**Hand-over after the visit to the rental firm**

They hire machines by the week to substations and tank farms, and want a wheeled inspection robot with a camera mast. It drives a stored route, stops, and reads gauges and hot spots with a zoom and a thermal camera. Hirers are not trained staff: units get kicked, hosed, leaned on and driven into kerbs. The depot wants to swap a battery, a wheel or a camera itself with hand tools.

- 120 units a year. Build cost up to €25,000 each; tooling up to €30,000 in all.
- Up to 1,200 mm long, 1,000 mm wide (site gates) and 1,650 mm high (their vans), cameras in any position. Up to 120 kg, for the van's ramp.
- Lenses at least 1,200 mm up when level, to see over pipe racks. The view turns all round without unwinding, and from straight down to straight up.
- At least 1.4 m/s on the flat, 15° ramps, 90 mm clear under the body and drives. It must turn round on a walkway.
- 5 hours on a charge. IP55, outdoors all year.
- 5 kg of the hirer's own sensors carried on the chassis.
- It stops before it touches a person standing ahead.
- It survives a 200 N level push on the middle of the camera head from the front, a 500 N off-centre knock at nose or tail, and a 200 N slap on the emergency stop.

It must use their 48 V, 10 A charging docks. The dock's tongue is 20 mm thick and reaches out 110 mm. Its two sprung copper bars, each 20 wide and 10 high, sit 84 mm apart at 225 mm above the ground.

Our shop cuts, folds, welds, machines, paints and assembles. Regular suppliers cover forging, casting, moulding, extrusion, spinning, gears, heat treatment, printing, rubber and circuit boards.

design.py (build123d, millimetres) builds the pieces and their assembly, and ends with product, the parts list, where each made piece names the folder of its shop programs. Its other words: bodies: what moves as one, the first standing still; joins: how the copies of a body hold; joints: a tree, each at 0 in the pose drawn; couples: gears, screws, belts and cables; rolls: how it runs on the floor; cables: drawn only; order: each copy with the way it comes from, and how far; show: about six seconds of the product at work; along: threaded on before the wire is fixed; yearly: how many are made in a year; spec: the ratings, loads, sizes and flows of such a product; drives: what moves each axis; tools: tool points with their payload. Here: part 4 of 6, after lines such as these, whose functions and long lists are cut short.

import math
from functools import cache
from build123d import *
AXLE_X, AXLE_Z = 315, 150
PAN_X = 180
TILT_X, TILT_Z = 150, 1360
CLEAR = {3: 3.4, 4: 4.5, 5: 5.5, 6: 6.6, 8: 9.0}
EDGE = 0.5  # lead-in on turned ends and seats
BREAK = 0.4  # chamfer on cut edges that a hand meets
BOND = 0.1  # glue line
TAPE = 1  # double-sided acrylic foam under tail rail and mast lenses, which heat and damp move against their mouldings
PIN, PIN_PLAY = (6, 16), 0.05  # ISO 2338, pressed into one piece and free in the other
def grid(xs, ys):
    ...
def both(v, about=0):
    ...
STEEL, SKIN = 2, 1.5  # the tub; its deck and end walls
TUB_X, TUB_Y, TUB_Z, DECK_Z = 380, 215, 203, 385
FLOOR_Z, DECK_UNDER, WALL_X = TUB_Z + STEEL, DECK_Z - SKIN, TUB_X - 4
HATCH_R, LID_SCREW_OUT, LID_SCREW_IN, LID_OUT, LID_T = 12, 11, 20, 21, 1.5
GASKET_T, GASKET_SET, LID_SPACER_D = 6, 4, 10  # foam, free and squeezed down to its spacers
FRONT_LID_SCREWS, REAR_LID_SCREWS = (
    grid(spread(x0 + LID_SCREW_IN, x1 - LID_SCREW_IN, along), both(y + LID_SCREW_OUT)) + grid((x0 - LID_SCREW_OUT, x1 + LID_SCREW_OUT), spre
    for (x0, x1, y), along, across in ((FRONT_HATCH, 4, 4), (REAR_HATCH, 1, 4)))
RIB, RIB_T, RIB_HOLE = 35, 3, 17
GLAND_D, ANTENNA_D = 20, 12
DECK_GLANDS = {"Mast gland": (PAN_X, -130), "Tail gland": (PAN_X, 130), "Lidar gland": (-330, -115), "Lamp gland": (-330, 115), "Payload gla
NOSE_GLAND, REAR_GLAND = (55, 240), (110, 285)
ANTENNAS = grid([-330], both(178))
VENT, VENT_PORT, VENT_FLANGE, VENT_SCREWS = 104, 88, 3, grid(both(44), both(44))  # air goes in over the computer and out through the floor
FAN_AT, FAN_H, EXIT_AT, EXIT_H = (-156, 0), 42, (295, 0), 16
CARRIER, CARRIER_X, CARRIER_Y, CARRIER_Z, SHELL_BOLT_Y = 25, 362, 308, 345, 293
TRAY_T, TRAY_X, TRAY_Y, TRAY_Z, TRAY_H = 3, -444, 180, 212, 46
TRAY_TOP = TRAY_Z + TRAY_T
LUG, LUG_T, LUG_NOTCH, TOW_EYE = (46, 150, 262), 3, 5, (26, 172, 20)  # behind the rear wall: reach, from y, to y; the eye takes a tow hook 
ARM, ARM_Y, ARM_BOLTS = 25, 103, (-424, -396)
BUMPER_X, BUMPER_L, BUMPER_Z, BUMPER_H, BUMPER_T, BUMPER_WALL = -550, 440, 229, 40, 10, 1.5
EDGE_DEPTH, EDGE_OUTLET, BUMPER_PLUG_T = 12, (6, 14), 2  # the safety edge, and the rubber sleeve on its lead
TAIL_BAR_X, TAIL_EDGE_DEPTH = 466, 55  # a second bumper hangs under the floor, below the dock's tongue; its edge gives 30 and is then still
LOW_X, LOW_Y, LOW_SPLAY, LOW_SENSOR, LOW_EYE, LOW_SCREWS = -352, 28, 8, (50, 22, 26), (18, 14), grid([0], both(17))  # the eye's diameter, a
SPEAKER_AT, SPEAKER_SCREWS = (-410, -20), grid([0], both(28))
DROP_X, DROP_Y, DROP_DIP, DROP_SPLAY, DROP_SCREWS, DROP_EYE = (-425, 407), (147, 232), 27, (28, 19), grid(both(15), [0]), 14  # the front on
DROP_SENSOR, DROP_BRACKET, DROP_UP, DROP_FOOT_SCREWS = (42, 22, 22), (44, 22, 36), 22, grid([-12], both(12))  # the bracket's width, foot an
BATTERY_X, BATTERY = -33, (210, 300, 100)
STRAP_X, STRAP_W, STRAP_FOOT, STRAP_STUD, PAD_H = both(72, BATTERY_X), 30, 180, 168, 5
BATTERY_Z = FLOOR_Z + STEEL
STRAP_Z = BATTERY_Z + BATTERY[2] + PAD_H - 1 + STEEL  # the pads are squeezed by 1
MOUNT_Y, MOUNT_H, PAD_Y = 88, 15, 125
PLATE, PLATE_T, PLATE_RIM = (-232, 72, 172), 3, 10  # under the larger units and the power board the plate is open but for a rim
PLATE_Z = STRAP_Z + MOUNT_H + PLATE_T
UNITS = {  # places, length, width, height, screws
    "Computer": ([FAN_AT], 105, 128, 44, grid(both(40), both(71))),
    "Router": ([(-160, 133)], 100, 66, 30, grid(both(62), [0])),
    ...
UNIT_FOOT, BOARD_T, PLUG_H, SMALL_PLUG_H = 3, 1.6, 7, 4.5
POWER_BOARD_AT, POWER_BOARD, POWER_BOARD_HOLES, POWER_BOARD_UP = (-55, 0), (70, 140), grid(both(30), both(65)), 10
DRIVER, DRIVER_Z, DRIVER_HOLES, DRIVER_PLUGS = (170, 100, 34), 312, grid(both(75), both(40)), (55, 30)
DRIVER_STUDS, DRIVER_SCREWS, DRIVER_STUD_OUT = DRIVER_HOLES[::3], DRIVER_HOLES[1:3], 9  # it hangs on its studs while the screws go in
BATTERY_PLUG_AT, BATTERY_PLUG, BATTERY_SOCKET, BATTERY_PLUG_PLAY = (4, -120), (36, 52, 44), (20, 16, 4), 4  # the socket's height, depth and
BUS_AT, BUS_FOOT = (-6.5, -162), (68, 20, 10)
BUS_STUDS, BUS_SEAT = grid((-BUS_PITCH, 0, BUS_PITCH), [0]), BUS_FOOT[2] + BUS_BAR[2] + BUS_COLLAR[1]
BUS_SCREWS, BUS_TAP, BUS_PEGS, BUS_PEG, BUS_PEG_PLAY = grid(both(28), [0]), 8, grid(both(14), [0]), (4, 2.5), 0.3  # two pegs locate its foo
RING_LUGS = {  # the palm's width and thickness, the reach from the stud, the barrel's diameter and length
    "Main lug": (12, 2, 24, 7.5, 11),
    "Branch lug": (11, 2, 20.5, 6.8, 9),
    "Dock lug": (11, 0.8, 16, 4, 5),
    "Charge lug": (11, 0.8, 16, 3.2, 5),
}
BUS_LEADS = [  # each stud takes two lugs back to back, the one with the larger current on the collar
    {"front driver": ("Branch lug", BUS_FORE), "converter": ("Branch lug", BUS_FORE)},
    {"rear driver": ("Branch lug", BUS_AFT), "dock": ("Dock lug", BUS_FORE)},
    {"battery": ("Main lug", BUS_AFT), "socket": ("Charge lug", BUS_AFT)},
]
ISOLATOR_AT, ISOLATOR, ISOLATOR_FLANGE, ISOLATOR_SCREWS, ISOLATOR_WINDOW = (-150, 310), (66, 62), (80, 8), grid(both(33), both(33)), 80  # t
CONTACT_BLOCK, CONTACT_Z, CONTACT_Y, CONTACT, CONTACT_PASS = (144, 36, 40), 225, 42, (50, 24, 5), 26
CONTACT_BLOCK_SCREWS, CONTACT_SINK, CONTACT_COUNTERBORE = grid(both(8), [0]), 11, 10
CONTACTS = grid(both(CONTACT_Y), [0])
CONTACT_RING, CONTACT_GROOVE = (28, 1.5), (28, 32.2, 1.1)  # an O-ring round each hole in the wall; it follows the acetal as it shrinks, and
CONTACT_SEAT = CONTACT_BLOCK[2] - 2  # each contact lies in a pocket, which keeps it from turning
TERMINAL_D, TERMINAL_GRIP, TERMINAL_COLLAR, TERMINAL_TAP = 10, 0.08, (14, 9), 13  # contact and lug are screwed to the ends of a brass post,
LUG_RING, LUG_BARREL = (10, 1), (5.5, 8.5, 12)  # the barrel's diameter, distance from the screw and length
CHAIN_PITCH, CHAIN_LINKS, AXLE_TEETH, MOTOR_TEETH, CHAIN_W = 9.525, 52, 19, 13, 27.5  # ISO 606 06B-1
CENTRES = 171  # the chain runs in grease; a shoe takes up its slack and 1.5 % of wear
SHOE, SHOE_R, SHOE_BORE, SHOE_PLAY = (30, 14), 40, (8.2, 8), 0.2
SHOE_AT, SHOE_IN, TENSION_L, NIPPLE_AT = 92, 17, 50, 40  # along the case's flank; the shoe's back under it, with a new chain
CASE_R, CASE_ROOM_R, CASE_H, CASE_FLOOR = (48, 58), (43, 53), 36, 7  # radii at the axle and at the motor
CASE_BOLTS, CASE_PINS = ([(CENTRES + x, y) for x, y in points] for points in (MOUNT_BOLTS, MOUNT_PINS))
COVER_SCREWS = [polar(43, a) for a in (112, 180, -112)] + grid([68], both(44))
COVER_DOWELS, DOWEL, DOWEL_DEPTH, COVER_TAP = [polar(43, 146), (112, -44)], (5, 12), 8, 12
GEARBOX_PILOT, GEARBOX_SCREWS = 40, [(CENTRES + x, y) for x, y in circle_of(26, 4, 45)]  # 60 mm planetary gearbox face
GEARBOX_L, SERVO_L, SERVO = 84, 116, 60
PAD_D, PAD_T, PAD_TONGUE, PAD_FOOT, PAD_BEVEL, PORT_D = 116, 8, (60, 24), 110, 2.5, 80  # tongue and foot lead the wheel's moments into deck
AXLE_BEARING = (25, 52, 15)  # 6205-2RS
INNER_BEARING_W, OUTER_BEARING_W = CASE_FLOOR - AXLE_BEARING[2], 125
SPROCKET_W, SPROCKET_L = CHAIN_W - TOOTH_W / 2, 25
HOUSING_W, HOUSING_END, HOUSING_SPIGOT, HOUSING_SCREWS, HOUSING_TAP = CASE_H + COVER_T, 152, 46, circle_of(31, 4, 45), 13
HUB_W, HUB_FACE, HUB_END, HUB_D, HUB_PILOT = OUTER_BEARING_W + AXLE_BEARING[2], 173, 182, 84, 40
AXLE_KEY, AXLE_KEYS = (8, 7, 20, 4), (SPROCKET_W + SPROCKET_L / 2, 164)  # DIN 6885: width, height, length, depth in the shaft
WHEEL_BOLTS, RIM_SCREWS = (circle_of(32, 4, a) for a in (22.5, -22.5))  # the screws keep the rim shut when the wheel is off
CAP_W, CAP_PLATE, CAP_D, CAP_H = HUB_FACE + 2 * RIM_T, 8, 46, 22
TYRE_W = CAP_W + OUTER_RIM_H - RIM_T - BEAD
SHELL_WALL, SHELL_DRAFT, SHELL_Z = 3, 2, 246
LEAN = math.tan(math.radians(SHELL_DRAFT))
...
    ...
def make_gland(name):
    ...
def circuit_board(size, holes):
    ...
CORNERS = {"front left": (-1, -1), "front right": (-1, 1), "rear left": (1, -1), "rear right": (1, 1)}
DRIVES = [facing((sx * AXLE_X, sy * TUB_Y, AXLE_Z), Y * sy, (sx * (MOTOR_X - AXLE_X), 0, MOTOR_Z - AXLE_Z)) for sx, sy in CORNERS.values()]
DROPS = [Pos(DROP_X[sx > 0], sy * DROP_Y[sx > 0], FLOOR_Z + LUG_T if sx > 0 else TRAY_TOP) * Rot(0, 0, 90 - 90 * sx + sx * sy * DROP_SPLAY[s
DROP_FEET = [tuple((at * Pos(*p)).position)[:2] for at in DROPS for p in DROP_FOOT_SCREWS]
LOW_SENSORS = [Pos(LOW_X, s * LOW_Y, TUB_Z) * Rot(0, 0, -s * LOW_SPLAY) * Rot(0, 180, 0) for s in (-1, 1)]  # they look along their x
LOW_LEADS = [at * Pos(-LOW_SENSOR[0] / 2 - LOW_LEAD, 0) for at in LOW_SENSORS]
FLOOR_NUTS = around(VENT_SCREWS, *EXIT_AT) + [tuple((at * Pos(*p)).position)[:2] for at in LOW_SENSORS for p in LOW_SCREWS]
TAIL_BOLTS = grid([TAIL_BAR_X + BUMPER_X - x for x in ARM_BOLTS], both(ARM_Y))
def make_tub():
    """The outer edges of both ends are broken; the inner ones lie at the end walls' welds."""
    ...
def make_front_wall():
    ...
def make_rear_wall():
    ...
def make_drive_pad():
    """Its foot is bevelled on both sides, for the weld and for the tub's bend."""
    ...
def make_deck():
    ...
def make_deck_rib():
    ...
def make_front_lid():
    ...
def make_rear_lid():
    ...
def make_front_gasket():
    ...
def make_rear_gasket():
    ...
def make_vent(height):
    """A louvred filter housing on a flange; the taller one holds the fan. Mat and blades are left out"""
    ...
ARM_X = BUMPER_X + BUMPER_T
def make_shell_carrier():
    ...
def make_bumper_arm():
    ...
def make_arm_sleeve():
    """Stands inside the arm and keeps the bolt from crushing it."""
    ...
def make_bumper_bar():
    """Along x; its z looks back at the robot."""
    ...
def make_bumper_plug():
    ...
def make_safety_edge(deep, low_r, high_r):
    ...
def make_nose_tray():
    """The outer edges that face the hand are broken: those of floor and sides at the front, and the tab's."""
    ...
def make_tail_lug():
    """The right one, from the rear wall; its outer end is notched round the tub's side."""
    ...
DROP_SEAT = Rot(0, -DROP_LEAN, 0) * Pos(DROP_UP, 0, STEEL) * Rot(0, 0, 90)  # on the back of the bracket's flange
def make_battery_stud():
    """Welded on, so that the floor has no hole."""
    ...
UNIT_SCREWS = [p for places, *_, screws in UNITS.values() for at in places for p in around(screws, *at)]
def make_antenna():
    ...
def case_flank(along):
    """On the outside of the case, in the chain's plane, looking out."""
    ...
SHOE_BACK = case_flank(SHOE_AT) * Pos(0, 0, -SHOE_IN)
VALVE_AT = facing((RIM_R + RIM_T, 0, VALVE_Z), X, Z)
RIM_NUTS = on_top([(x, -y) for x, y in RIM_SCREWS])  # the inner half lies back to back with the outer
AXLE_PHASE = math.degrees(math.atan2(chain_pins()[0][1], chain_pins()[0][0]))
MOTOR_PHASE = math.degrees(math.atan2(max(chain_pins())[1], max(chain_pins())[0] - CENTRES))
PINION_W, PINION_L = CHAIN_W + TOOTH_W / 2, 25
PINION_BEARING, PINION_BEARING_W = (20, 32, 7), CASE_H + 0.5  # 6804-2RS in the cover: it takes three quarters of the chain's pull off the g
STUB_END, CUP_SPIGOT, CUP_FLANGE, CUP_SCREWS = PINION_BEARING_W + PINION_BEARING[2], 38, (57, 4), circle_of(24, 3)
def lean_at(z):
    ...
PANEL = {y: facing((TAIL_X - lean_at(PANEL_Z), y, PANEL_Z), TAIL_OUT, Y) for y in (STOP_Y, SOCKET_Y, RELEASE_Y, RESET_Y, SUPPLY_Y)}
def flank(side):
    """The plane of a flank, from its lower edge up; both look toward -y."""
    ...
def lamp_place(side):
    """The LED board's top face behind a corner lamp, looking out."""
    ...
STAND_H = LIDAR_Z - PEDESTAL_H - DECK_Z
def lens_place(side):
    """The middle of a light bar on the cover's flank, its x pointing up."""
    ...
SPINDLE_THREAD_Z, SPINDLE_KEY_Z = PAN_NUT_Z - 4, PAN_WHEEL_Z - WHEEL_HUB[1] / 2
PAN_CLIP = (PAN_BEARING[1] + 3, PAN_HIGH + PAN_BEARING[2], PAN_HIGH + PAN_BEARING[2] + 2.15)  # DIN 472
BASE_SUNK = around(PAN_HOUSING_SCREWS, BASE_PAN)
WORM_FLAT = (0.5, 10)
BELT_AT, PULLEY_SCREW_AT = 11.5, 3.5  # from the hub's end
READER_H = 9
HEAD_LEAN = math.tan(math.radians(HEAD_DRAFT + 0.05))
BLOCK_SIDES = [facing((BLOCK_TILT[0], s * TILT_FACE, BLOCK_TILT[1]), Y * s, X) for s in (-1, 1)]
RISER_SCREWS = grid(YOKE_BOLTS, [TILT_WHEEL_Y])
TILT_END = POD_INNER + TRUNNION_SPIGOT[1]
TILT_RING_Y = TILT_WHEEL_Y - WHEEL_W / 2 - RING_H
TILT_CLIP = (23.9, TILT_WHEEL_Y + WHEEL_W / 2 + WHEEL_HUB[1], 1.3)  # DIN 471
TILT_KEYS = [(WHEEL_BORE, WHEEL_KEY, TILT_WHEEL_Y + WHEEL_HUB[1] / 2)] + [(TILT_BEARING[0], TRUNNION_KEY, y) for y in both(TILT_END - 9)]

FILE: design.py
DOG_HOLES, DOG_HOLE = [facing((-TILT_BEARING[0] / 2, 0, y), -X) for y in both(POD_INNER - TRUNNION_T / 2)], DOG[0] + 0.1
TILT_PORT = (10, 44, -22)  # where the pods' cables leave: width, length, middle
TILT_SHAFT_OUTSIDE = stepped(-TILT_END, [(TILT_BEARING[0], -TILT_SHOULDER), (WHEEL_BORE, TILT_RING_Y - 6), (29, TILT_RING_Y), (WHEEL_BORE, TILT_SHOULDER), (TILT_BEARING[0], TILT_END)])


def tilt_port():
    return oblong(TILT_PORT[1], TILT_PORT[0], TILT_PORT[0] / 2)


@cache
def make_tilt_shaft():
    with BuildPart() as shaft:
        turned(TILT_SHAFT_OUTSIDE, [(TILT_BORE / 2, -TILT_END), (TILT_BORE / 2, TILT_END)])
        with Locations((0, 0, TILT_CLIP[1])):
            add(make_ring(TILT_CLIP[0], WHEEL_BORE + 1, TILT_CLIP[2]), mode=Mode.SUBTRACT)
        for seat in TILT_KEYS:
            keyway(*seat)
        extrude(facing((0, 0, TILT_PORT[2]), X, Z) * tilt_port(), WHEEL_BORE, dir=X, mode=Mode.SUBTRACT)
        drilled(DOG_HOLES, DOG_HOLE, TILT_BEARING[0] / 2)
    return shaft.part


TRUNNION_END, TRUNNION_LEAD = -TRUNNION_SLEEVE[1], 1.5
TRUNNION_OUTSIDE = stepped(TRUNNION_END, [(TRUNNION_SLEEVE[0], 0)], edge=TRUNNION_LEAD)[:2] + stepped(TRUNNION_END, [(TRUNNION_SLEEVE[0], -TRUNNION_T), (TRUNNION_D, 0), (TRUNNION_SPIGOT[0] - 0.1, TRUNNION_SPIGOT[1])])[2:]
TRUNNION_BORE = stepped(TRUNNION_END, [(TILT_BEARING[0] + 0.03, TRUNNION_SPIGOT[1])], True, 0.3)
TRUNNION_SINK, TRUNNION_COUNTERBORE, TRUNNION_SET = 5.5, 10, (6, 25)
STOP_PIN_AT = facing((STOP_R, 0, -TRUNNION_T), -Z)
SET_SCREW_AT = facing((-TRUNNION_D / 2, 0, -TRUNNION_T / 2), -X)


@cache
def make_trunnion():
    with BuildPart() as trunnion:
        turned(TRUNNION_OUTSIDE, TRUNNION_BORE)
        broached(TILT_BEARING[0], TRUNNION_KEY, TRUNNION_END, TRUNNION_SPIGOT[1])
        drilled(beneath(TRUNNION_SCREWS, -TRUNNION_T), CLEAR[5], TRUNNION_T)
        drilled(beneath(TRUNNION_SCREWS, -TRUNNION_T), TRUNNION_COUNTERBORE, TRUNNION_SINK)
        drilled([SET_SCREW_AT], TRUNNION_SET[0], TRUNNION_D / 2)  # M6
        drilled([STOP_PIN_AT], PIN[0], STOP_PIN_SINK)
    return trunnion.part


# ---------------------------------------------------------------- pods: drawn looking along +z, the tube's front end on z = 0, +y up, the trunnion at -x

POD_AXIS = facing((-POD / 2, 0, POD_X - TILT_X), -X, Z)
FACE, FACE_R = POD - 2 * (POD_WALL - POD_REBATE[0]), POD_R - POD_WALL + POD_REBATE[0]
FACE_Z = FACE_T - POD_REBATE[1]


def pod_bore():
    h, band, r = POD / 2 - POD_WALL, POD_BAND[0] / 2, POD_R - POD_WALL
    inner = POD_BAND[1] - POD / 2
    return rounded([(h, -h), (h, h), (-h, h), (-h, band + 5), (inner, band), (inner, -band), (-h, -band - 5), (-h, -h)], [r, r, r, 3, 3, 3, 3, r])


@cache
def make_pod_tube():
    with BuildPart() as tube:
        with BuildSketch():
            RectangleRounded(POD, POD, POD_R)
            add(pod_bore(), mode=Mode.SUBTRACT)
        extrude(amount=-POD_L)
        chamfer([edge for end in tube.faces().filter_by(Plane.XY) for edge in end.outer_wire().edges()], BREAK)
        extrude(oblong(FACE, FACE, FACE_R), POD_REBATE[1], dir=-Z, mode=Mode.SUBTRACT)
        chamfer(tube.faces().sort_by(Axis.Z)[-1].inner_wires()[0].edges(), BREAK)  # also leads the face plate in
        drilled([POD_AXIS], TRUNNION_SPIGOT[0], POD_BAND[1])
        drilled([POD_AXIS * Pos(*p) for p in TRUNNION_SCREWS], 5, POD_BAND[1])  # M5
    return tube.part


FACE_PLAY, WINDOW_CHAMFER, FACE_TAP = 0.15, 2.5, 7.2
O_RING, O_GROOVE, GLASS_LIFT = (52, 1.5), (51, 55.2, 1), 0.2  # the glass rides on the ring
SPOT_BOARD_POSTS = around(SPOT_BOARD_HOLES, 0, SPOTS[0][1])


def face_outline():
    return oblong(FACE - 2 * FACE_PLAY, FACE - 2 * FACE_PLAY, FACE_R - FACE_PLAY)


def pod_face(spots):
    with BuildPart() as face:
        extrude(face_outline(), FACE_T, dir=-Z)
        drilled([Pos(0, WINDOW_Z)], BEZEL_D, BEZEL_DEPTH)
        drilled([Pos(0, WINDOW_Z)], WINDOW_BORE, FACE_T)
        with Locations((0, WINDOW_Z, -BEZEL_DEPTH - O_GROOVE[2])):
            add(make_ring(*O_GROOVE), mode=Mode.SUBTRACT)
        with Locations((0, WINDOW_Z)):
            Cone(BEZEL_D / 2, BEZEL_D / 2 + WINDOW_CHAMFER, WINDOW_CHAMFER, align=DOWN, mode=Mode.SUBTRACT)
        tapped(beneath(TIE_RODS + SLED_SCREWS, -FACE_T), 4, FACE_TAP)
        if spots:
            drilled(on_top(SPOTS), SPOT_GLASS[0], SPOT_GLASS[1] + 0.5)
            drilled(on_top(SPOTS), SPOT_BORE, FACE_T)
            tapped(beneath(SPOT_BOARD_POSTS, -FACE_T), 3, FACE_TAP)
    return face.part


@cache
def make_camera_face():
    return pod_face(True)


@cache
def make_thermal_face():
    return pod_face(False)


BEZEL_H = BEZEL_DEPTH - 0.5
BEZEL_OUTSIDE = stepped(0, [(BEZEL_D + 0.09, BEZEL_H)])
BEZEL_BORE = [(GLASS[0] / 2 + 0.2, 0), (GLASS[0] / 2 + 0.2, GLASS[1] + GLASS_LIFT), (BEZEL_EYE / 2, GLASS[1] + GLASS_LIFT), (BEZEL_EYE / 2, BEZEL_H - 1.5), (BEZEL_EYE / 2 + 1.5, BEZEL_H)]


@cache
def make_bezel():
    with BuildPart() as bezel:
        turned(BEZEL_OUTSIDE, BEZEL_BORE)
    return bezel.part


@cache
def make_o_ring(bore, cord):
    with BuildPart() as ring:
        Torus((bore + cord) / 2, cord / 2)
    return ring.part


def pod_end(t, gasket=False):
    with BuildPart() as end:
        with BuildSketch():
            RectangleRounded(POD, POD, POD_R)
            if gasket:
                RectangleRounded(POD - 16, POD - 16, 30, mode=Mode.SUBTRACT)
            pierced(TIE_RODS, BACK_NUT_ROOM if gasket else CLEAR[4])
        extrude(amount=t)
    return end.part


@cache
def make_pod_back():
    return pod_end(BACK_T)


@cache
def make_pod_gasket():
    return pod_end(POD_GASKET, True)


SLED_Y = WINDOW_Z - SLED_DROP


@cache
def make_camera_sled():
    """Its origin is the middle of the face plate's back."""
    with BuildPart() as sled:
        extrude(Plane.YZ * strip([(SLED_Y, -SLED[1]), (SLED_Y, 0), (SLED_SCREWS[0][1] - 6.5, 0)], STEEL, STEEL), SLED[0] / 2, both=True)
        drilled(on_top(SLED_SCREWS), CLEAR[4], STEEL)
        drilled([facing((0, SLED_Y, -z), Y) for z in CAMERA_SCREWS], CLEAR[3], STEEL)
    return sled.part


CAMERA_L = 104


def camera(width, height, lens, barrel):
    """A camera block behind its lens, which ends just short of z = 0."""
    with BuildPart() as block:
        extrude(Pos(0, height / 2 - SLED_DROP, -barrel) * oblong(width, height, 3), CAMERA_L - barrel, dir=-Z)
        rod([Pos(0, 0, -barrel)], lens, barrel - 1)
        drilled([Pos(0, 0, -1)], lens - 8, 2)
        drilled([facing((0, -SLED_DROP, -z), -Y) for z in CAMERA_SCREWS], 3, 6)
    return block.part


@cache
def make_zoom_camera():
    return camera(50, 60, 46, 14)


@cache
def make_thermal_camera():
    return camera(45, 53, 40, 28)


@cache
def make_spot_glass():
    r, t = SPOT_GLASS[0] / 2 - BOND, SPOT_GLASS[1]
    with BuildPart() as glass:
        with BuildSketch(Plane.XZ):
            with BuildLine():
                Polyline((0, t + SPOT_DOME), (0, 0), (r, 0), (r, t), (r - SPOT_RIM, t))
                TangentArc((0, t + SPOT_DOME), (r - SPOT_RIM, t), tangent=(1, 0))
            make_face()
        revolve(axis=Axis.Z)
    return glass.part


@cache
def make_collimator():
    r, h = COLLIMATOR[0] / 2, COLLIMATOR[1]
    with BuildPart() as lens:
        turned([(6, 0), (r, h - 3), (r, h)])
        rod([Pos()], 6, 4, Mode.SUBTRACT)
    return lens.part


@cache
def make_desiccant():
    with BuildPart() as pack:
        extrude(oblong(*DESICCANT[:2], 4), DESICCANT[2])
    return pack.part


@cache
def make_spot_board():
    return circuit_board(SPOT_BOARD, SPOT_BOARD_HOLES)


@cache
def make_spot_heat_sink():
    with BuildPart() as sink:
        with BuildSketch():
            RectangleRounded(SPOT_BOARD[0], SPOT_BOARD[1] + 6, 3)
            pierced(SPOT_BOARD_HOLES, CLEAR[3])
            with Locations((SPOT_PLUG, 0)):
                RectangleRounded(12, 12, 2, mode=Mode.SUBTRACT)
        extrude(amount=SPOT_SINK_T)
    return sink.part


# ---------------------------------------------------------------- where the copies go

FLIP = Rot(180, 0, 0)
SIDES = (-1, 1)


def each(frames, *places):
    return [frame * place for frame in frames for place in places]


def up(*heights):
    return [Pos(0, 0, z) for z in heights]


LID_Z = DECK_Z + GASKET_SET
END_WALLS = [facing((s * (WALL_X - SKIN), 0, DRIVER_Z), -X * s, Y) for s in SIDES]  # their inner faces
GLANDS = {**{name: Pos(*at, DECK_Z) for name, at in DECK_GLANDS.items()}, "Nose gland": facing((-WALL_X, *NOSE_GLAND), -X, Y), "Rear gland": facing((WALL_X, *REAR_GLAND), X, Y)}
BUMPERS = [Pos(), Pos(TAIL_BAR_X + BUMPER_X, 0, TUB_Z + TRAY_TOP) * Rot(0, 180, 0)]  # the tail's is the nose's, turned over
BUMPER_BARS, EDGES = each(BUMPERS, facing((BUMPER_X + BUMPER_T / 2, 0, BUMPER_Z), X, Y)), each(BUMPERS, Pos(BUMPER_X, 0, BUMPER_Z))
ISOLATOR_SEAT = facing((WALL_X, *ISOLATOR_AT), X, Y)
CONTACT_AT = facing((WALL_X, 0, CONTACT_Z), X, Y)
LUG_SEATS = [CONTACT_AT * facing((y, 0, -TERMINAL_COLLAR[1]), -Z, X * -math.copysign(1, y)) for y, _ in CONTACTS]
DROP_SEATS = each(DROPS, DROP_SEAT)
VENTS = [Pos(*FAN_AT, LID_Z + LID_T), Pos(*EXIT_AT, TUB_Z) * FLIP]
ARM_BOLT_AT = [(x, y) for y in both(ARM_Y) for x in ARM_BOLTS]
STUDS, MOUNTS = grid(STRAP_X, both(STRAP_STUD)), grid(STRAP_X, both(MOUNT_Y))
POWER_POSTS = around(POWER_BOARD_HOLES, *POWER_BOARD_AT)
BUS_LUGS, BUS_NUTS = {}, []
for collar, pair in zip(on_top(around(BUS_STUDS, *BUS_AT), PLATE_Z + BUS_SEAT), BUS_LEADS):
    lower_t, upper_t = (RING_LUGS[lug][1] for lug, _ in pair.values())
    for (lead, (lug, angle)), lying in zip(pair.items(), (FLIP, Pos())):
        BUS_LUGS[lead] = lug, collar * Pos(0, 0, lower_t) * Rot(0, 0, angle) * lying
    BUS_NUTS.append(collar * Pos(0, 0, lower_t + upper_t))
LIDAR_AT = Pos(LIDAR_X, 0, 0)

AXLES = each(DRIVES, Rot(0, 0, AXLE_PHASE))
MOTORS = each(DRIVES, Pos(CENTRES, 0))
PINIONS = each(MOTORS, Rot(0, 0, MOTOR_PHASE))
INNER_RIMS = each(AXLES, Pos(0, 0, HUB_FACE) * FLIP)

BRACKETS = [Pos(sx * CARRIER_X, 0, CARRIER_Z) * Rot(0, 0, 90 - 90 * sy) for sx, sy in CORNERS.values()]
LAMPS = [lamp_place(s) * Pos(0, 0, -BOARD_T) for s in SIDES]
LAMP_CUPS = [lamp_place(s) * Pos(0, 0, LAMP_DEPTH - LAMP_T - BOND - LAMP_CUP[2]) for s in SIDES]
PROP_SEATS = [facing((0, s * (SIDE_Y - lean_at(z) - SHELL_WALL - BOND), z), (0, -s, -LEAN), X) for s in SIDES for z in PROP_Z]
RAIL_BACK = SHELL_WALL + TAPE
BEHIND_RAIL = Pos(0, 0, -RAIL_BACK - STEEL)
FLANKS = [flank(s) * Pos(0, 0, -STRIPE_T * (s > 0)) for s in SIDES]
MAST = Pos(PAN_X, 0, 0)
MAST_BOARDS = [facing((LENS_X, s * COLUMN / 2, LENS_Z), Y * s, Z) for s in SIDES]

BLOCK = Pos(HEAD_X, 0, HEAD_Z)
HEAD_POSTS = around(HEAD_BOARD_HOLES, HEAD_BOARD_X)
TIE_INSETS = [HEAD_WALL + BOND + (z - HEAD_Z) * HEAD_LEAN for _, z in (FRONT_TIE, SIDE_TIE)]
TIES = [facing((HEAD_X - HEAD[0] / 2 + TIE_INSETS[0], *FRONT_TIE), (1, 0, -HEAD_LEAN), (HEAD_LEAN, 0, 1)), facing((SIDE_TIE[0], TIE_INSETS[1] - HEAD[1] / 2, SIDE_TIE[1]), (0, 1, -HEAD_LEAN), X)]
SPINDLE = MAST * Rot(0, 0, 90)
TILT_SHAFT = facing((TILT_X, 0, TILT_Z), Y, -X)
TILT_CAPS = each([BLOCK], *BLOCK_SIDES)
WORM_UNITS = [facing((PAN_X + WORM_CENTRES, 0, PAN_WHEEL_Z), Z, Y), facing((TILT_X, TILT_WHEEL_Y, TILT_Z + WORM_CENTRES), -Y, -X)]  # pan, tilt
WORM_WHEELS = each(WORM_UNITS, Pos(0, WORM_CENTRES))
MOTOR_PLATES = each(WORM_UNITS, facing((-YOKE_X - MOTOR_PLATE_T, 0, 0), X, Y))
STEPPERS = each(WORM_UNITS, facing((-YOKE_X, *STEPPER_AT), -X, -Y))
WORM_PULLEYS, MOTOR_PULLEYS = (each(WORM_UNITS, facing((-WORM_END, *at), X, -Y)) for at in ((0, 0), STEPPER_AT))

PODS = [facing((POD_X, s * POD_Y, TILT_Z), -X, -Y) for s in SIDES]  # zoom camera, thermal camera
POD_TUBES = [PODS[0], PODS[1] * Rot(0, 0, 180)]
TRUNNIONS = each(POD_TUBES, POD_AXIS * FLIP)
FACES, FACE_BACKS = each(PODS, *up(FACE_Z)), each(PODS, *up(FACE_Z - FACE_T))
WINDOWS = each(FACES, Pos(0, WINDOW_Z, -BEZEL_DEPTH))
POD_END = -POD_L - POD_GASKET_SET - BACK_T

AT = {
    # Chassis
    "Tub": [Pos()],
    "Front wall": [facing((-WALL_X, 0, 0), X, Y)],
    "Rear wall": [facing((WALL_X - SKIN, 0, 0), X, Y)],
    "Drive pad": [at * (Pos(0, 0, -STEEL - PAD_T) if sx == sy else Pos(0, 0, -STEEL) * FLIP) for at, (sx, sy) in zip(MOTORS, CORNERS.values())],
    "Shell carrier": [facing((sx * CARRIER_X, sy * TUB_Y, CARRIER_Z - CARRIER / 2), Z, Y * sy) for sx, sy in CORNERS.values()],
    "Nose tray": [Pos()],
    "Tail lug": [Pos(WALL_X, 0, FLOOR_Z + LUG_T) * FLIP, Pos(WALL_X, 0, FLOOR_Z)],
    "Deck": up(DECK_UNDER),
    "Deck rib": [facing((PAN_X + s * (FOOT_BOLTS[-1][0] + RIB_HOLE), 0, DECK_UNDER), -Z, -Y * s) for s in SIDES],
    "Weld nut": beneath(around(sorted(FOOT_BOLTS + PAYLOAD_POSTS), PAN_X), DECK_UNDER - RIB_T),  # sorted by rib
    "Deck nut": beneath(FRONT_LID_SCREWS + REAR_LID_SCREWS + around(STAND_SCREWS, LIDAR_X), DECK_UNDER),
    "Wall nut": each([CONTACT_AT], *beneath(CONTACT_BLOCK_SCREWS, -SKIN)),
    "Isolator nut": each([ISOLATOR_SEAT], *beneath(ISOLATOR_SCREWS, -SKIN)),
    "Floor nut": on_top(FLOOR_NUTS, FLOOR_Z),
    "Tail nut": on_top(TAIL_BOLTS, FLOOR_Z),
    "Battery stud": on_top(STUDS, FLOOR_Z),
    "Front gasket": up(DECK_Z - (GASKET_T - GASKET_SET) / 2),
    "Rear gasket": up(DECK_Z - (GASKET_T - GASKET_SET) / 2),
    "Lid spacer": on_top(FRONT_LID_SCREWS + REAR_LID_SCREWS, DECK_Z),
    "Front lid": up(LID_Z),
    "Rear lid": up(LID_Z),
    "Lid screw": on_top(FRONT_LID_SCREWS + REAR_LID_SCREWS, LID_Z + LID_T),
    "Lid nut": beneath(around(VENT_SCREWS, *FAN_AT), LID_Z),
    "Filter fan": VENTS[:1],
    "Exit filter": VENTS[1:],
    "Vent screw": each(VENTS, *on_top(VENT_SCREWS, VENT_FLANGE)),
    **{name: [at] for name, at in GLANDS.items()},
    "Gland nut": each(GLANDS.values(), *beneath([(0, 0)], -SKIN)),
    "Antenna": on_top(ANTENNAS, DECK_Z),
    "Antenna nut": beneath(ANTENNAS, DECK_UNDER),
    "Bumper arm": each(BUMPERS, *[Pos(ARM_X, y, TRAY_TOP + ARM / 2) for y in both(ARM_Y)]),
    "Arm sleeve": each(BUMPERS, *on_top(ARM_BOLT_AT, TRAY_TOP + STEEL)),
    "Bumper bar": BUMPER_BARS,

    "Bumper plug": each(BUMPER_BARS, *[facing((s * BUMPER_L / 2, 0, 0), X * s, Y) for s in SIDES]),
    "Safety edge": EDGES[:1],
    "Tail edge": EDGES[1:],
    "Bumper bolt": beneath(ARM_BOLT_AT, TRAY_Z) + beneath(TAIL_BOLTS, TUB_Z - ARM),
    "Bumper nut": on_top(ARM_BOLT_AT, TRAY_TOP + ARM),
    "Speaker": on_top([SPEAKER_AT], TRAY_TOP),
    "Sensor bracket": DROPS,
    "Sensor nut": each(DROPS, *on_top(DROP_FOOT_SCREWS, STEEL)),
    "Drop sensor": DROP_SEATS,
    "Sensor screw": each(DROP_SEATS, *beneath(DROP_SCREWS, -STEEL)),
    "Tray screw": beneath(around(SPEAKER_SCREWS, *SPEAKER_AT) + DROP_FEET[:4], TRAY_Z) + beneath(DROP_FEET[4:], FLOOR_Z),
    "Low sensor": LOW_SENSORS,
    "Low sensor screw": each(LOW_SENSORS, *on_top(LOW_SCREWS, UNIT_FOOT)),
    "Floor grommet": LOW_LEADS,
    "Contact block": [CONTACT_AT],
    "Contact seal": each([CONTACT_AT], *on_top(CONTACTS, CONTACT_GROOVE[2] / 2)),
    "Contact block screw": each([CONTACT_AT], *on_top(CONTACT_BLOCK_SCREWS, CONTACT_BLOCK[2] - CONTACT_SINK)),
    "Terminal post": each([CONTACT_AT], *on_top(CONTACTS)),
    "Charge contact": each([CONTACT_AT], *on_top(CONTACTS, CONTACT_SEAT)),
    "Terminal screw": each([CONTACT_AT], *on_top(CONTACTS, CONTACT_SEAT + CONTACT[2])),
    "Cable lug": LUG_SEATS,
    "Lug screw": each(LUG_SEATS, *up(LUG_RING[1])),
    # Battery and electronics
    "Battery tray": [Pos(BATTERY_X, 0, FLOOR_Z)],
    "Battery": [Pos(BATTERY_X, 0, BATTERY_Z)],
    "Battery plug": on_top([BATTERY_PLUG_AT], BATTERY_Z + BATTERY[2] + BATTERY_SOCKET[0]),
    "Isolator contacts": [ISOLATOR_SEAT],
    "Isolator knob": each([ISOLATOR_SEAT], *up(ISOLATOR_FLANGE[1])),
    "Isolator screw": each([ISOLATOR_SEAT], *on_top(ISOLATOR_SCREWS, ISOLATOR_FLANGE[1])),
    "Battery strap": on_top(grid(STRAP_X, [0]), BATTERY_Z),
    "Strap nut": on_top(STUDS, BATTERY_Z + STEEL),
    "Rubber pad": on_top(grid(STRAP_X, both(PAD_Y)), STRAP_Z - STEEL),
    "Rubber mount": on_top(MOUNTS, STRAP_Z),
    "Lower mount screw": beneath(MOUNTS, STRAP_Z - STEEL),
    "Upper mount screw": on_top(MOUNTS, PLATE_Z),
    "Electronics plate": up(PLATE_Z - PLATE_T),
    **{name: on_top(unit[0], PLATE_Z) for name, unit in UNITS.items()},
    "Plate nut": beneath(UNIT_SCREWS, PLATE_Z - PLATE_T),
    "Unit screw": on_top(UNIT_SCREWS, PLATE_Z + UNIT_FOOT),
    "Minus busbar": on_top([BUS_AT], PLATE_Z),
    **{name: [at for lug, at in BUS_LUGS.values() if lug == name] for name in RING_LUGS},
    "Busbar nut": BUS_NUTS,
    "Busbar screw": beneath(around(BUS_SCREWS, *BUS_AT), PLATE_Z - PLATE_T),
    "Power board standoff": on_top(POWER_POSTS, PLATE_Z),
    "Power board": on_top([POWER_BOARD_AT], PLATE_Z + POWER_BOARD_UP),
    "Power board screw": on_top(POWER_POSTS, PLATE_Z + POWER_BOARD_UP + BOARD_T),
    "Servo driver": END_WALLS,
    "Driver stud": each(END_WALLS, *beneath(DRIVER_STUDS, -DRIVER_STUD_OUT)),
    "Driver nut": each(END_WALLS, *beneath(DRIVER_STUDS, -SKIN)),
    "Driver screw": each(END_WALLS, *beneath(DRIVER_SCREWS, -SKIN)),
    # Wheel drives
    "Chain case": DRIVES,
    "Case cover": each(DRIVES, *up(CASE_H)),
    "Cover dowel": each(DRIVES, *on_top(COVER_DOWELS, CASE_H - DOWEL[1] / 2)),
    "Cover screw": each(DRIVES, *on_top(COVER_SCREWS, HOUSING_W)),
    "Case bolt": each(DRIVES, *on_top(CASE_BOLTS, HOUSING_W)),
    "Case dowel": each(DRIVES, *on_top(CASE_PINS, CASE_FLOOR - PIN[1])),
    "Grease nipple": each(DRIVES, case_flank(NIPPLE_AT)),
    "Chain shoe": each(DRIVES, SHOE_BACK),
    "Tension screw": each(DRIVES, SHOE_BACK * Pos(0, 0, TENSION_L - SHOE_BORE[1])),
    "Tension nut": each(DRIVES, case_flank(SHOE_AT)),
    "Gearbox": MOTORS,
    "Gearbox shaft": PINIONS,
    "Servo motor": [at * Pos(0, 0, -GEARBOX_L) * Rot(0, 0, 90 * sx * sy) for at, (sx, sy) in zip(MOTORS, CORNERS.values())],
    "Gearbox screw": each(DRIVES, *on_top(GEARBOX_SCREWS, CASE_FLOOR)),
    "Motor sprocket": each(PINIONS, Pos(0, 0, PINION_W) * FLIP),
    "Pinion stub": PINIONS,
    "Sprocket screw": each(PINIONS, *up(STUB_END)),
    "Pinion cup": MOTORS,
    "Cup screw": each(MOTORS, *on_top(CUP_SCREWS, HOUSING_W + CUP_FLANGE[1])),
    "Pinion bearing inner ring": each(MOTORS, *up(PINION_BEARING_W)),
    "Pinion bearing outer ring": each(MOTORS, *up(PINION_BEARING_W)),
    "Chain": each(DRIVES, *up(CHAIN_W)),
    "Axle sprocket": each(AXLES, *up(SPROCKET_W)),
    "Axle": AXLES,
    "Axle key": each(AXLES, *[key_seat(AXLE_BEARING[0], AXLE_KEY, w) for w in AXLE_KEYS]),
    "Axle bearing inner ring": each(DRIVES, *up(INNER_BEARING_W, OUTER_BEARING_W)),
    "Axle bearing outer ring": each(DRIVES, *up(INNER_BEARING_W, OUTER_BEARING_W)),
    "Axle sleeve": DRIVES,
    "Axle housing": DRIVES,
    "Housing screw": each(DRIVES, *beneath(HOUSING_SCREWS, CASE_H)),
    "Housing circlip": each(DRIVES, *up(HUB_W)),
    "Axle seal": each(DRIVES, Pos(0, 0, HOUSING_END) * FLIP),
    "Seal sleeve": DRIVES,
    "Hub": AXLES,
    "Hub nut": each(DRIVES, *up(HUB_END)),
    "Inner rim": INNER_RIMS,
    "Rim nut": each(INNER_RIMS, *RIM_NUTS),
    "Tyre valve": each(INNER_RIMS, VALVE_AT),
    "Outer rim": each(AXLES, *up(CAP_W)),
    "Tyre": [facing((sx * AXLE_X, sy * (TUB_Y + TYRE_W), AXLE_Z), Y, X) for sx, sy in CORNERS.values()],
    "Hub cap": each(AXLES, *up(CAP_W)),
    "Rim screw": each(AXLES, *on_top(RIM_SCREWS, CAP_W + CAP_PLATE)),
    "Wheel bolt": each(AXLES, *on_top(WHEEL_BOLTS, CAP_W + CAP_PLATE)),
    # Lidar
    "Lidar stand": each([LIDAR_AT], *up(DECK_Z)),
    "Stand screw": each([LIDAR_AT], *on_top(STAND_SCREWS, DECK_Z + STAND_T)),
    "Lidar grommet": each([LIDAR_AT], *up(DECK_Z + STAND_H)),
    "Lidar pedestal": each([LIDAR_AT], *up(DECK_Z + STAND_H)),
    "Pedestal sleeve": each([LIDAR_AT], *on_top(LIDAR_SCREWS, DECK_Z + STAND_H)),
    "Lidar": each([LIDAR_AT], *up(LIDAR_Z)),
    "Lidar screw": each([LIDAR_AT], *beneath(LIDAR_SCREWS, DECK_Z + STAND_H - STAND_T)),
    # Shell
    "Shell": [Pos()],
    "Hood": [Pos()],
    "Shell bracket": BRACKETS,
    "Bracket nut": each(BRACKETS, Pos(0, SHELL_BOLT_Y, STEEL)),
    "Shell screw": each(BRACKETS, *beneath([(0, SHELL_BOLT_Y)], -STEEL)),
    "Left lamp lens": [Pos()],
    "Right lamp lens": [Pos()],
    "Lamp board": LAMPS,
    "Lamp screw": each(LAMPS, *beneath(LAMP_BOARD_HOLES)),
    "Lamp cup": LAMP_CUPS,
    "Lamp grommet": each(LAMP_CUPS, FLIP),
    "Prop clip": each(PROP_SEATS, *on_top(grid(both(PROP_CLIP_X), [0]))),
    "Shell prop": each(PROP_SEATS, facing((0, 0, PROP_OFF), X)),
    "Front reflector": FLANKS,
    "Rear reflector": FLANKS,
    "Tail rail": [PANEL[STOP_Y] * Pos(0, 0, -RAIL_BACK) * FLIP],
    "Rail tape": [PANEL[STOP_Y] * Pos(0, 0, -SHELL_WALL) * FLIP],
    "Stop button": [PANEL[STOP_Y]],
    "Stop mushroom": [PANEL[STOP_Y]],
    "Stop contacts": [PANEL[STOP_Y] * BEHIND_RAIL],
    "Charge socket": [PANEL[SOCKET_Y]],
    "Socket nut": [PANEL[y] * BEHIND_RAIL * FLIP for y in (SOCKET_Y, SUPPLY_Y)],
    "Release key": [PANEL[RELEASE_Y]],
    "Release contacts": [PANEL[RELEASE_Y] * BEHIND_RAIL],
    "Reset button": [PANEL[RESET_Y]],
    "Reset contacts": [PANEL[RESET_Y] * BEHIND_RAIL],
    "Supply socket": [PANEL[SUPPLY_Y]],
    "Payload stud": beneath(around(PAYLOAD_POSTS, PAN_X), DECK_Z - PAYLOAD_STUD),
    "Payload post": each([MAST], *on_top(PAYLOAD_POSTS, DECK_Z)),
    "Payload plate": [Pos(PAN_X, s * PAYLOAD_Y, DECK_Z + PAYLOAD_POST[1]) for s in SIDES],
    "Payload screw": each([MAST], *on_top(PAYLOAD_POSTS, DECK_Z + PAYLOAD_POST[1] + PAYLOAD[2])),
    # Mast
    "Mast foot": each([MAST], *up(DECK_Z)),
    "Mast column": [facing((PAN_X, 0, COLUMN_Z), Y, Z)],
    "Mast shelf": each([MAST], *up(SHELF_Z - SHELF_T)),
    "Mast top": each([MAST], *up(MAST_TOP - FLANGE_T)),
    "Column grommet": [facing((PAN_X, -COLUMN / 2, CABLE_PORT_Z), -Y)],
    "Head coupling": each([MAST], *up(COUPLING_Z)),
    "Mast bolt": each([MAST], *on_top(FOOT_BOLTS, COLUMN_Z)),
    "Foot dowel": each([MAST], *beneath(FOOT_PINS, COLUMN_Z)),
    "Cover guide": each([MAST], *on_top(SHELF_SCREWS, SHELF_Z)),
    "Cover cushion": each([MAST], *on_top(SHELF_SCREWS, SHELF_Z - (CUSHION[2] - CUSHION_SET) / 2)),
    "Lower mast cover": [Pos()],
    "Guide washer": each([MAST], *on_top(SHELF_SCREWS, SHELF_Z + GUIDE[2])),
    "Lower cover screw": each([MAST], *on_top(SHELF_SCREWS, SHELF_Z + GUIDE[2] + GUIDE_WASHER[2])),
    "Mast grommet": each(MAST_BOARDS, Pos(MAST_PLUG, 0)),
    "Mast light standoff": each(MAST_BOARDS, *on_top(MAST_BOARD_HOLES)),
    "Mast light board": each(MAST_BOARDS, *up(MAST_BOARD_UP)),
    "Mast light screw": each(MAST_BOARDS, *on_top(MAST_BOARD_HOLES, MAST_BOARD_UP + BOARD_T)),
    "Upper mast cover": [Pos()],
    "Mast lens": [lens_place(s) * Pos(0, 0, -2 * COVER_WALL - TAPE) for s in SIDES],
    "Lens tape": [lens_place(s) * Pos(0, 0, -COVER_WALL - TAPE) for s in SIDES],
    "Upper cover screw": each([MAST], *on_top(TOP_SCREWS, MAST_TOP + COVER_WALL)),
    "Neck": each([MAST], *up(MAST_TOP)),
    "Pan collar": each([MAST], *up(COLLAR_Z)),
    "Head bolt": each([MAST], *on_top(HEAD_BOLTS, COLLAR_Z + COLLAR_SEAT)),
    # Pan axis
    "Pan spindle": [SPINDLE],
    "Spindle screw": each([MAST], *beneath(SPINDLE_SCREWS, COLLAR_Z)),
    "Pan bearing inner ring": each([MAST], *up(PAN_LOW, PAN_HIGH)),
    "Pan bearing outer ring": each([MAST], *up(PAN_LOW, PAN_HIGH)),
    "Pan spacer": each([MAST], *up(PAN_LOW + PAN_BEARING[2])),
    "Pan sleeve": each([MAST], *up(PAN_LOW + PAN_BEARING[2])),
    "Pan circlip": each([MAST], *up(PAN_CLIP[1])),
    "Pan seal": each([MAST], *up(HEAD_Z + EDGE)),
    "Pan housing": [MAST],
    "Pan housing screw": each([BLOCK], *beneath(BASE_SUNK)),
    "Pan nut": each([MAST], *up(PAN_NUT_Z)),
    "Head base": [BLOCK],
    "Base plug": each([MAST], Pos(*BOLT_HATCH_AT, BASE_Z)),
    "Breather": each([BLOCK], Pos(*BREATHER_AT, BASE_T)),
    "Pan post": [facing((POST_X, 0, BASE_Z), Z, Y)],
    "Post screw": on_top(grid([POST_X], POST_SCREWS), BASE_Z + POST[2]),
    "Pan yoke screw": [facing((POST_X + POST[1] / 2, y, PAN_WHEEL_Z), X) for y in YOKE_BOLTS],
    "Slip ring bracket": each([MAST], *up(BASE_Z)),
    "Slip bracket screw": each([MAST], *on_top(SLIP_FOOT_SCREWS, BASE_Z + SLIP_T)),
    "Slip ring case": each([MAST], *up(SLIP_Z)),
    "Slip ring rotor": each([MAST], *up(SLIP_Z)),
    "Slip ring screw": each([MAST], *on_top(SLIP_SCREWS, SLIP_Z + 3)),
    # Worm drives
    "Worm wheel": WORM_WHEELS,
    "Wheel key": [SPINDLE * key_seat(WHEEL_BORE, WHEEL_KEY, SPINDLE_KEY_Z), TILT_SHAFT * key_seat(*TILT_KEYS[0])],
    "Encoder ring": each(WORM_WHEELS, *up(WHEEL_W / 2)),
    "Worm yoke": WORM_UNITS,
    "Worm": each(WORM_UNITS, facing((0, 0, 0), X, Y)),
    "Worm bearing inner ring": each(WORM_UNITS, *[facing((x, 0, 0), X) for x in (-YOKE_X, WORM_SPAN)]),
    "Worm bearing outer ring": each(WORM_UNITS, *[facing((x, 0, 0), X) for x in (-YOKE_X, WORM_SPAN)]),
    "Worm shim": each(WORM_UNITS, facing((YOKE_X, 0, 0), X)),
    "Mesh plunger": each(WORM_UNITS, facing((PLUNGER_X, -WORM_BEARING[1] / 2, 0), -Y)),
    "Motor plate": MOTOR_PLATES,
    "Motor plate screw": each(MOTOR_PLATES, *beneath(MOTOR_PLATE_SCREWS)),
    "Stepper": STEPPERS,
    "Stepper shaft": STEPPERS,
    "Stepper screw": each(MOTOR_PLATES, *beneath(STEPPER_SCREWS)),
    "Worm pulley": WORM_PULLEYS,
    "Motor pulley": MOTOR_PULLEYS,
    "Worm pulley screw": each(WORM_PULLEYS, facing((WORM_BEARING[0] / 2 - WORM_FLAT[0] + 5, 0, PULLEY_SCREW_AT), X)),
    "Motor pulley screw": each(MOTOR_PULLEYS, facing((2 + 5, 0, PULLEY_SCREW_AT), X)),
    "Belt": each(WORM_UNITS, facing((BELT_AT - WORM_END, 0, 0), X, (0, *STEPPER_AT))),
    "Encoder reader": each(WORM_UNITS, *up(YOKE_H / 2)),
    "Reader screw": each(WORM_UNITS, *on_top(READER_SCREWS, YOKE_H / 2 + READER_H - 3)),
    # Head block and tilt axis
    "Head block": [BLOCK],
    "Cable tie": TIES,
    "Block screw": each([BLOCK], *on_top(BLOCK_SCREWS, BASE_T + LEDGE_T)),
    "Head board standoff": on_top(HEAD_POSTS, BASE_Z),
    "Head board": [Pos(HEAD_BOARD_X, 0, BASE_Z + HEAD_BOARD_UP)],
    "Head board screw": on_top(HEAD_POSTS, BASE_Z + HEAD_BOARD_UP + BOARD_T),
    "Head lid": each([BLOCK], *up(HEAD[2] - HEAD_LID_T)),
    "Lid seal": each([BLOCK], *up(HEAD[2] - HEAD_LID_T + LID_GROOVE[1] / 2)),
    "Head lid screw": each([BLOCK], *on_top(HEAD_LID_SCREWS, HEAD[2])),
    "Tilt riser": [Pos(TILT_X, TILT_WHEEL_Y, TILT_Z + WORM_CENTRES - YOKE_BACK)],
    "Tilt shim": [Pos(TILT_X, TILT_WHEEL_Y, BRIDGE_Z - TILT_SHIM_T)],
    "Tilt bridge": [Pos(TILT_X, 0, BRIDGE_Z)],
    "Tilt yoke screw": on_top(around(RISER_SCREWS, TILT_X), BRIDGE_Z + BRIDGE[2]),
    "Bridge screw": on_top(around(BRIDGE_SCREWS, TILT_X), BRIDGE_Z + BRIDGE[2]),
    "Tilt shaft": [TILT_SHAFT],
    "Tilt circlip": each([TILT_SHAFT], *up(TILT_CLIP[1])),
    "Tilt cap": TILT_CAPS,
    "Tilt cap screw": each(TILT_CAPS, *on_top(TILT_CAP_SCREWS, TILT_CAP_T)),
    "Tilt bearing inner ring": each(TILT_CAPS, *up(-TILT_BEARING[2])),
    "Tilt bearing outer ring": each(TILT_CAPS, *up(-TILT_BEARING[2])),
    "Tilt seal": each(TILT_CAPS, Pos(0, 0, TILT_CAP_T) * FLIP),
    # Pods
    "Trunnion key": each([TILT_SHAFT], *[key_seat(*seat) for seat in TILT_KEYS[1:]]),
    "Trunnion": TRUNNIONS,
    "Trunnion screw": each(TRUNNIONS, *beneath(TRUNNION_SCREWS, TRUNNION_SINK - TRUNNION_T)),
    "Trunnion set screw": each(TRUNNIONS, SET_SCREW_AT * Pos(0, 0, (TILT_BEARING[0] - TRUNNION_D) / 2 - DOG[1] + TRUNNION_SET[1])),
    "Stop pin": each(TRUNNIONS, STOP_PIN_AT * Pos(0, 0, -STOP_PIN_SINK)),
    "Pod tube": POD_TUBES,
    "Camera face": FACES[:1],
    "Thermal face": FACES[1:],
    "Window seal": each(WINDOWS, *up((GLASS_LIFT - O_GROOVE[2]) / 2)),
    "Camera window": each(WINDOWS[:1], *up(GLASS_LIFT)),
    "Thermal window": each(WINDOWS[1:], *up(GLASS_LIFT)),
    "Bezel": WINDOWS,
    "Spot glass": each(FACES[:1], *on_top(SPOTS, -SPOT_GLASS[1] - 0.5)),
    "Spot standoff": each(FACE_BACKS[:1], *beneath(SPOT_BOARD_POSTS)),

    "Spot board": each(FACE_BACKS[:1], Pos(0, SPOTS[0][1], -SPOT_BOARD_UP - BOARD_T)),
    "Collimator": each(FACE_BACKS[:1], *on_top(SPOTS, -SPOT_BOARD_UP)),
    "Spot heat sink": each(FACE_BACKS[:1], Pos(0, SPOTS[0][1], -SPOT_BOARD_UP - BOARD_T - SPOT_SINK_T)),
    "Spot board screw": each(FACE_BACKS[:1], *beneath(SPOT_BOARD_POSTS, -SPOT_BOARD_UP - BOARD_T - SPOT_SINK_T)),
    "Camera sled": FACE_BACKS,
    "Sled screw": each(FACE_BACKS, *beneath(SLED_SCREWS, -STEEL)),
    "Zoom camera": each(FACE_BACKS[:1], Pos(0, WINDOW_Z)),
    "Thermal camera": each(FACE_BACKS[1:], Pos(0, WINDOW_Z)),
    "Camera screw": each(FACE_BACKS, *[facing((0, SLED_Y - STEEL, -z), -Y) for z in CAMERA_SCREWS]),
    "Tie rod": each(FACE_BACKS, *on_top(TIE_RODS, FACE_TAP - 1.2)),
    "Back nut": each(PODS, *on_top(TIE_RODS, POD_END + BACK_T)),
    "Pod gasket": each(PODS, *up(-POD_L - (POD_GASKET + POD_GASKET_SET) / 2)),
    "Pod back": each(PODS, *up(POD_END)),
    "Desiccant": each(PODS, *up(POD_END + BACK_T)),
    "Sealing washer": each(PODS, *beneath(TIE_RODS, POD_END)),
    "Dome nut": each(PODS, *beneath(TIE_RODS, POD_END - SEALING_WASHER[2])),
}

SCREWS = {
    "Lid screw": "ISO7380 M5x10", "Bumper bolt": "ISO7380 M8x40", "Tray screw": "ISO7380 M4x10", "Contact block screw": "ISO4762 M5x35", "Terminal screw": "ISO10642 M5x16", "Lug screw": "ISO7380 M5x10",
    "Vent screw": "ISO7380 M4x8", "Sensor screw": "ISO7380 M4x8", "Driver stud": "ISO4026 M4x16", "Tension screw": f"ISO4026 M8x{TENSION_L}", "Bridge screw": "ISO4762 M4x16",
    "Low sensor screw": "ISO7380 M4x8", "Isolator screw": "ISO7380 M4x12", "Cup screw": "ISO4762 M4x10", "Busbar screw": "ISO7380 M4x10",
    "Lower mount screw": "ISO7380 M4x6", "Upper mount screw": "ISO7380 M4x8", "Unit screw": "ISO7380 M4x8", "Power board screw": "ISO4762 M3x6", "Driver screw": "ISO7380 M4x8",
    "Cover screw": "ISO4762 M5x16", "Case bolt": "ISO4762 M8x55", "Gearbox screw": "ISO4762 M5x16", "Sprocket screw": "ISO7380 M5x20", "Housing screw": "ISO10642 M6x16", "Rim screw": "ISO7380 M6x20", "Wheel bolt": "ISO7380 M6x20",
    "Stand screw": "ISO7380 M5x8", "Lidar screw": "ISO4762 M5x70", "Shell screw": "ISO4762 M6x10", "Lamp screw": "TAPPING 2.9x9.5",
    "Payload stud": "ISO4026 M8x25", "Payload screw": "ISO10642 M6x16",
    "Mast bolt": "ISO4762 M8x20", "Lower cover screw": "ISO4762 M4x35", "Mast light screw": "ISO4762 M3x6", "Upper cover screw": "ISO7380 M4x10", "Head bolt": "ISO4762 M6x55",
    "Spindle screw": "ISO4762 M4x12", "Pan housing screw": "ISO10642 M4x16", "Post screw": "ISO4762 M5x80", "Pan yoke screw": "ISO4762 M5x20", "Slip bracket screw": "ISO7380 M4x10", "Slip ring screw": "ISO4762 M3x6",
    "Motor plate screw": "ISO4762 M3x10", "Stepper screw": "ISO4762 M3x8", "Worm pulley screw": "ISO4026 M4x5", "Motor pulley screw": "ISO4026 M4x5", "Reader screw": "ISO4762 M3x12",
    "Block screw": "ISO4762 M5x12", "Head board screw": "ISO4762 M3x6", "Head lid screw": "ISO10642 M4x10", "Tilt yoke screw": "ISO4762 M5x45", "Tilt cap screw": "ISO7380 M4x20",
    "Trunnion screw": "ISO4762 M5x16", "Trunnion set screw": "ISO4028 M6x25", "Spot board screw": "ISO4762 M3x10", "Sled screw": "ISO7380 M4x8", "Camera screw": "ISO4762 M3x6", "Tie rod": "ROD M4x230",
}

if __name__ == "__main__":
    assembly = Compound(children=[
        *[at * make_tub() for at in AT["Tub"]],  # Tub
        *[at * make_front_wall() for at in AT["Front wall"]],  # Front wall
        *[at * make_rear_wall() for at in AT["Rear wall"]],  # Rear wall
        *[at * make_drive_pad() for at in AT["Drive pad"]],  # Drive pad
        *[at * make_shell_carrier() for at in AT["Shell carrier"]],  # Shell carrier
        *[at * make_nose_tray() for at in AT["Nose tray"]],  # Nose tray
        *[at * make_tail_lug() for at in AT["Tail lug"]],  # Tail lug
        *[at * make_deck() for at in AT["Deck"]],  # Deck
        *[at * make_deck_rib() for at in AT["Deck rib"]],  # Deck rib
        *[at * make_nut(8, 13, 6.8) for at in AT["Weld nut"]],  # Weld nut
        *[at * make_clinch_nut(5) for at in AT["Deck nut"]],  # Deck nut
        *[at * make_clinch_nut(5) for at in AT["Wall nut"]],  # Wall nut
        *[at * make_clinch_nut(4) for at in AT["Isolator nut"]],  # Isolator nut
        *[at * make_clinch_nut(4) for at in AT["Floor nut"]],  # Floor nut
        *[at * make_nut(8, 13, 6.8) for at in AT["Tail nut"]],  # Tail nut
        *[at * make_battery_stud() for at in AT["Battery stud"]],  # Battery stud
        *[at * make_front_gasket() for at in AT["Front gasket"]],  # Front gasket
        *[at * make_rear_gasket() for at in AT["Rear gasket"]],  # Rear gasket
        *[at * make_ring(5.3, LID_SPACER_D, GASKET_SET) for at in AT["Lid spacer"]],  # Lid spacer
        *[at * make_front_lid() for at in AT["Front lid"]],  # Front lid
        *[at * make_rear_lid() for at in AT["Rear lid"]],  # Rear lid
        *[at * make_screw(SCREWS["Lid screw"]) for at in AT["Lid screw"]],  # Lid screw
        *[at * make_clinch_nut(4) for at in AT["Lid nut"]],  # Lid nut
        *[at * make_vent(FAN_H) for at in AT["Filter fan"]],  # Filter fan
        *[at * make_vent(EXIT_H) for at in AT["Exit filter"]],  # Exit filter
        *[at * make_screw(SCREWS["Vent screw"]) for at in AT["Vent screw"]],  # Vent screw
        *[at * make_gland("Mast gland") for at in AT["Mast gland"]],  # Mast gland
        *[at * make_gland("Tail gland") for at in AT["Tail gland"]],  # Tail gland
        *[at * make_gland("Lidar gland") for at in AT["Lidar gland"]],  # Lidar gland
        *[at * make_gland("Lamp gland") for at in AT["Lamp gland"]],  # Lamp gland
        *[at * make_gland("Payload gland") for at in AT["Payload gland"]],  # Payload gland
        *[at * make_gland("Nose gland") for at in AT["Nose gland"]],  # Nose gland
        *[at * make_gland("Rear gland") for at in AT["Rear gland"]],  # Rear gland
        *[at * make_nut(GLAND_D, 26, 5) for at in AT["Gland nut"]],  # Gland nut
        *[at * make_antenna() for at in AT["Antenna"]],  # Antenna
        *[at * make_nut(ANTENNA_D, 17, 4) for at in AT["Antenna nut"]],  # Antenna nut
        *[at * make_bumper_arm() for at in AT["Bumper arm"]],  # Bumper arm
        *[at * make_arm_sleeve() for at in AT["Arm sleeve"]],  # Arm sleeve
        *[at * make_bumper_bar() for at in AT["Bumper bar"]],  # Bumper bar
        *[at * make_bumper_plug() for at in AT["Bumper plug"]],  # Bumper plug
        *[at * make_safety_edge(EDGE_DEPTH, 4, 10) for at in AT["Safety edge"]],  # Safety edge
        *[at * make_safety_edge(TAIL_EDGE_DEPTH, 16, 16) for at in AT["Tail edge"]],  # Tail edge
        *[at * make_screw(SCREWS["Bumper bolt"]) for at in AT["Bumper bolt"]],  # Bumper bolt
        *[at * make_nut(8, 13, 6.8, 2.4) for at in AT["Bumper nut"]],  # Bumper nut
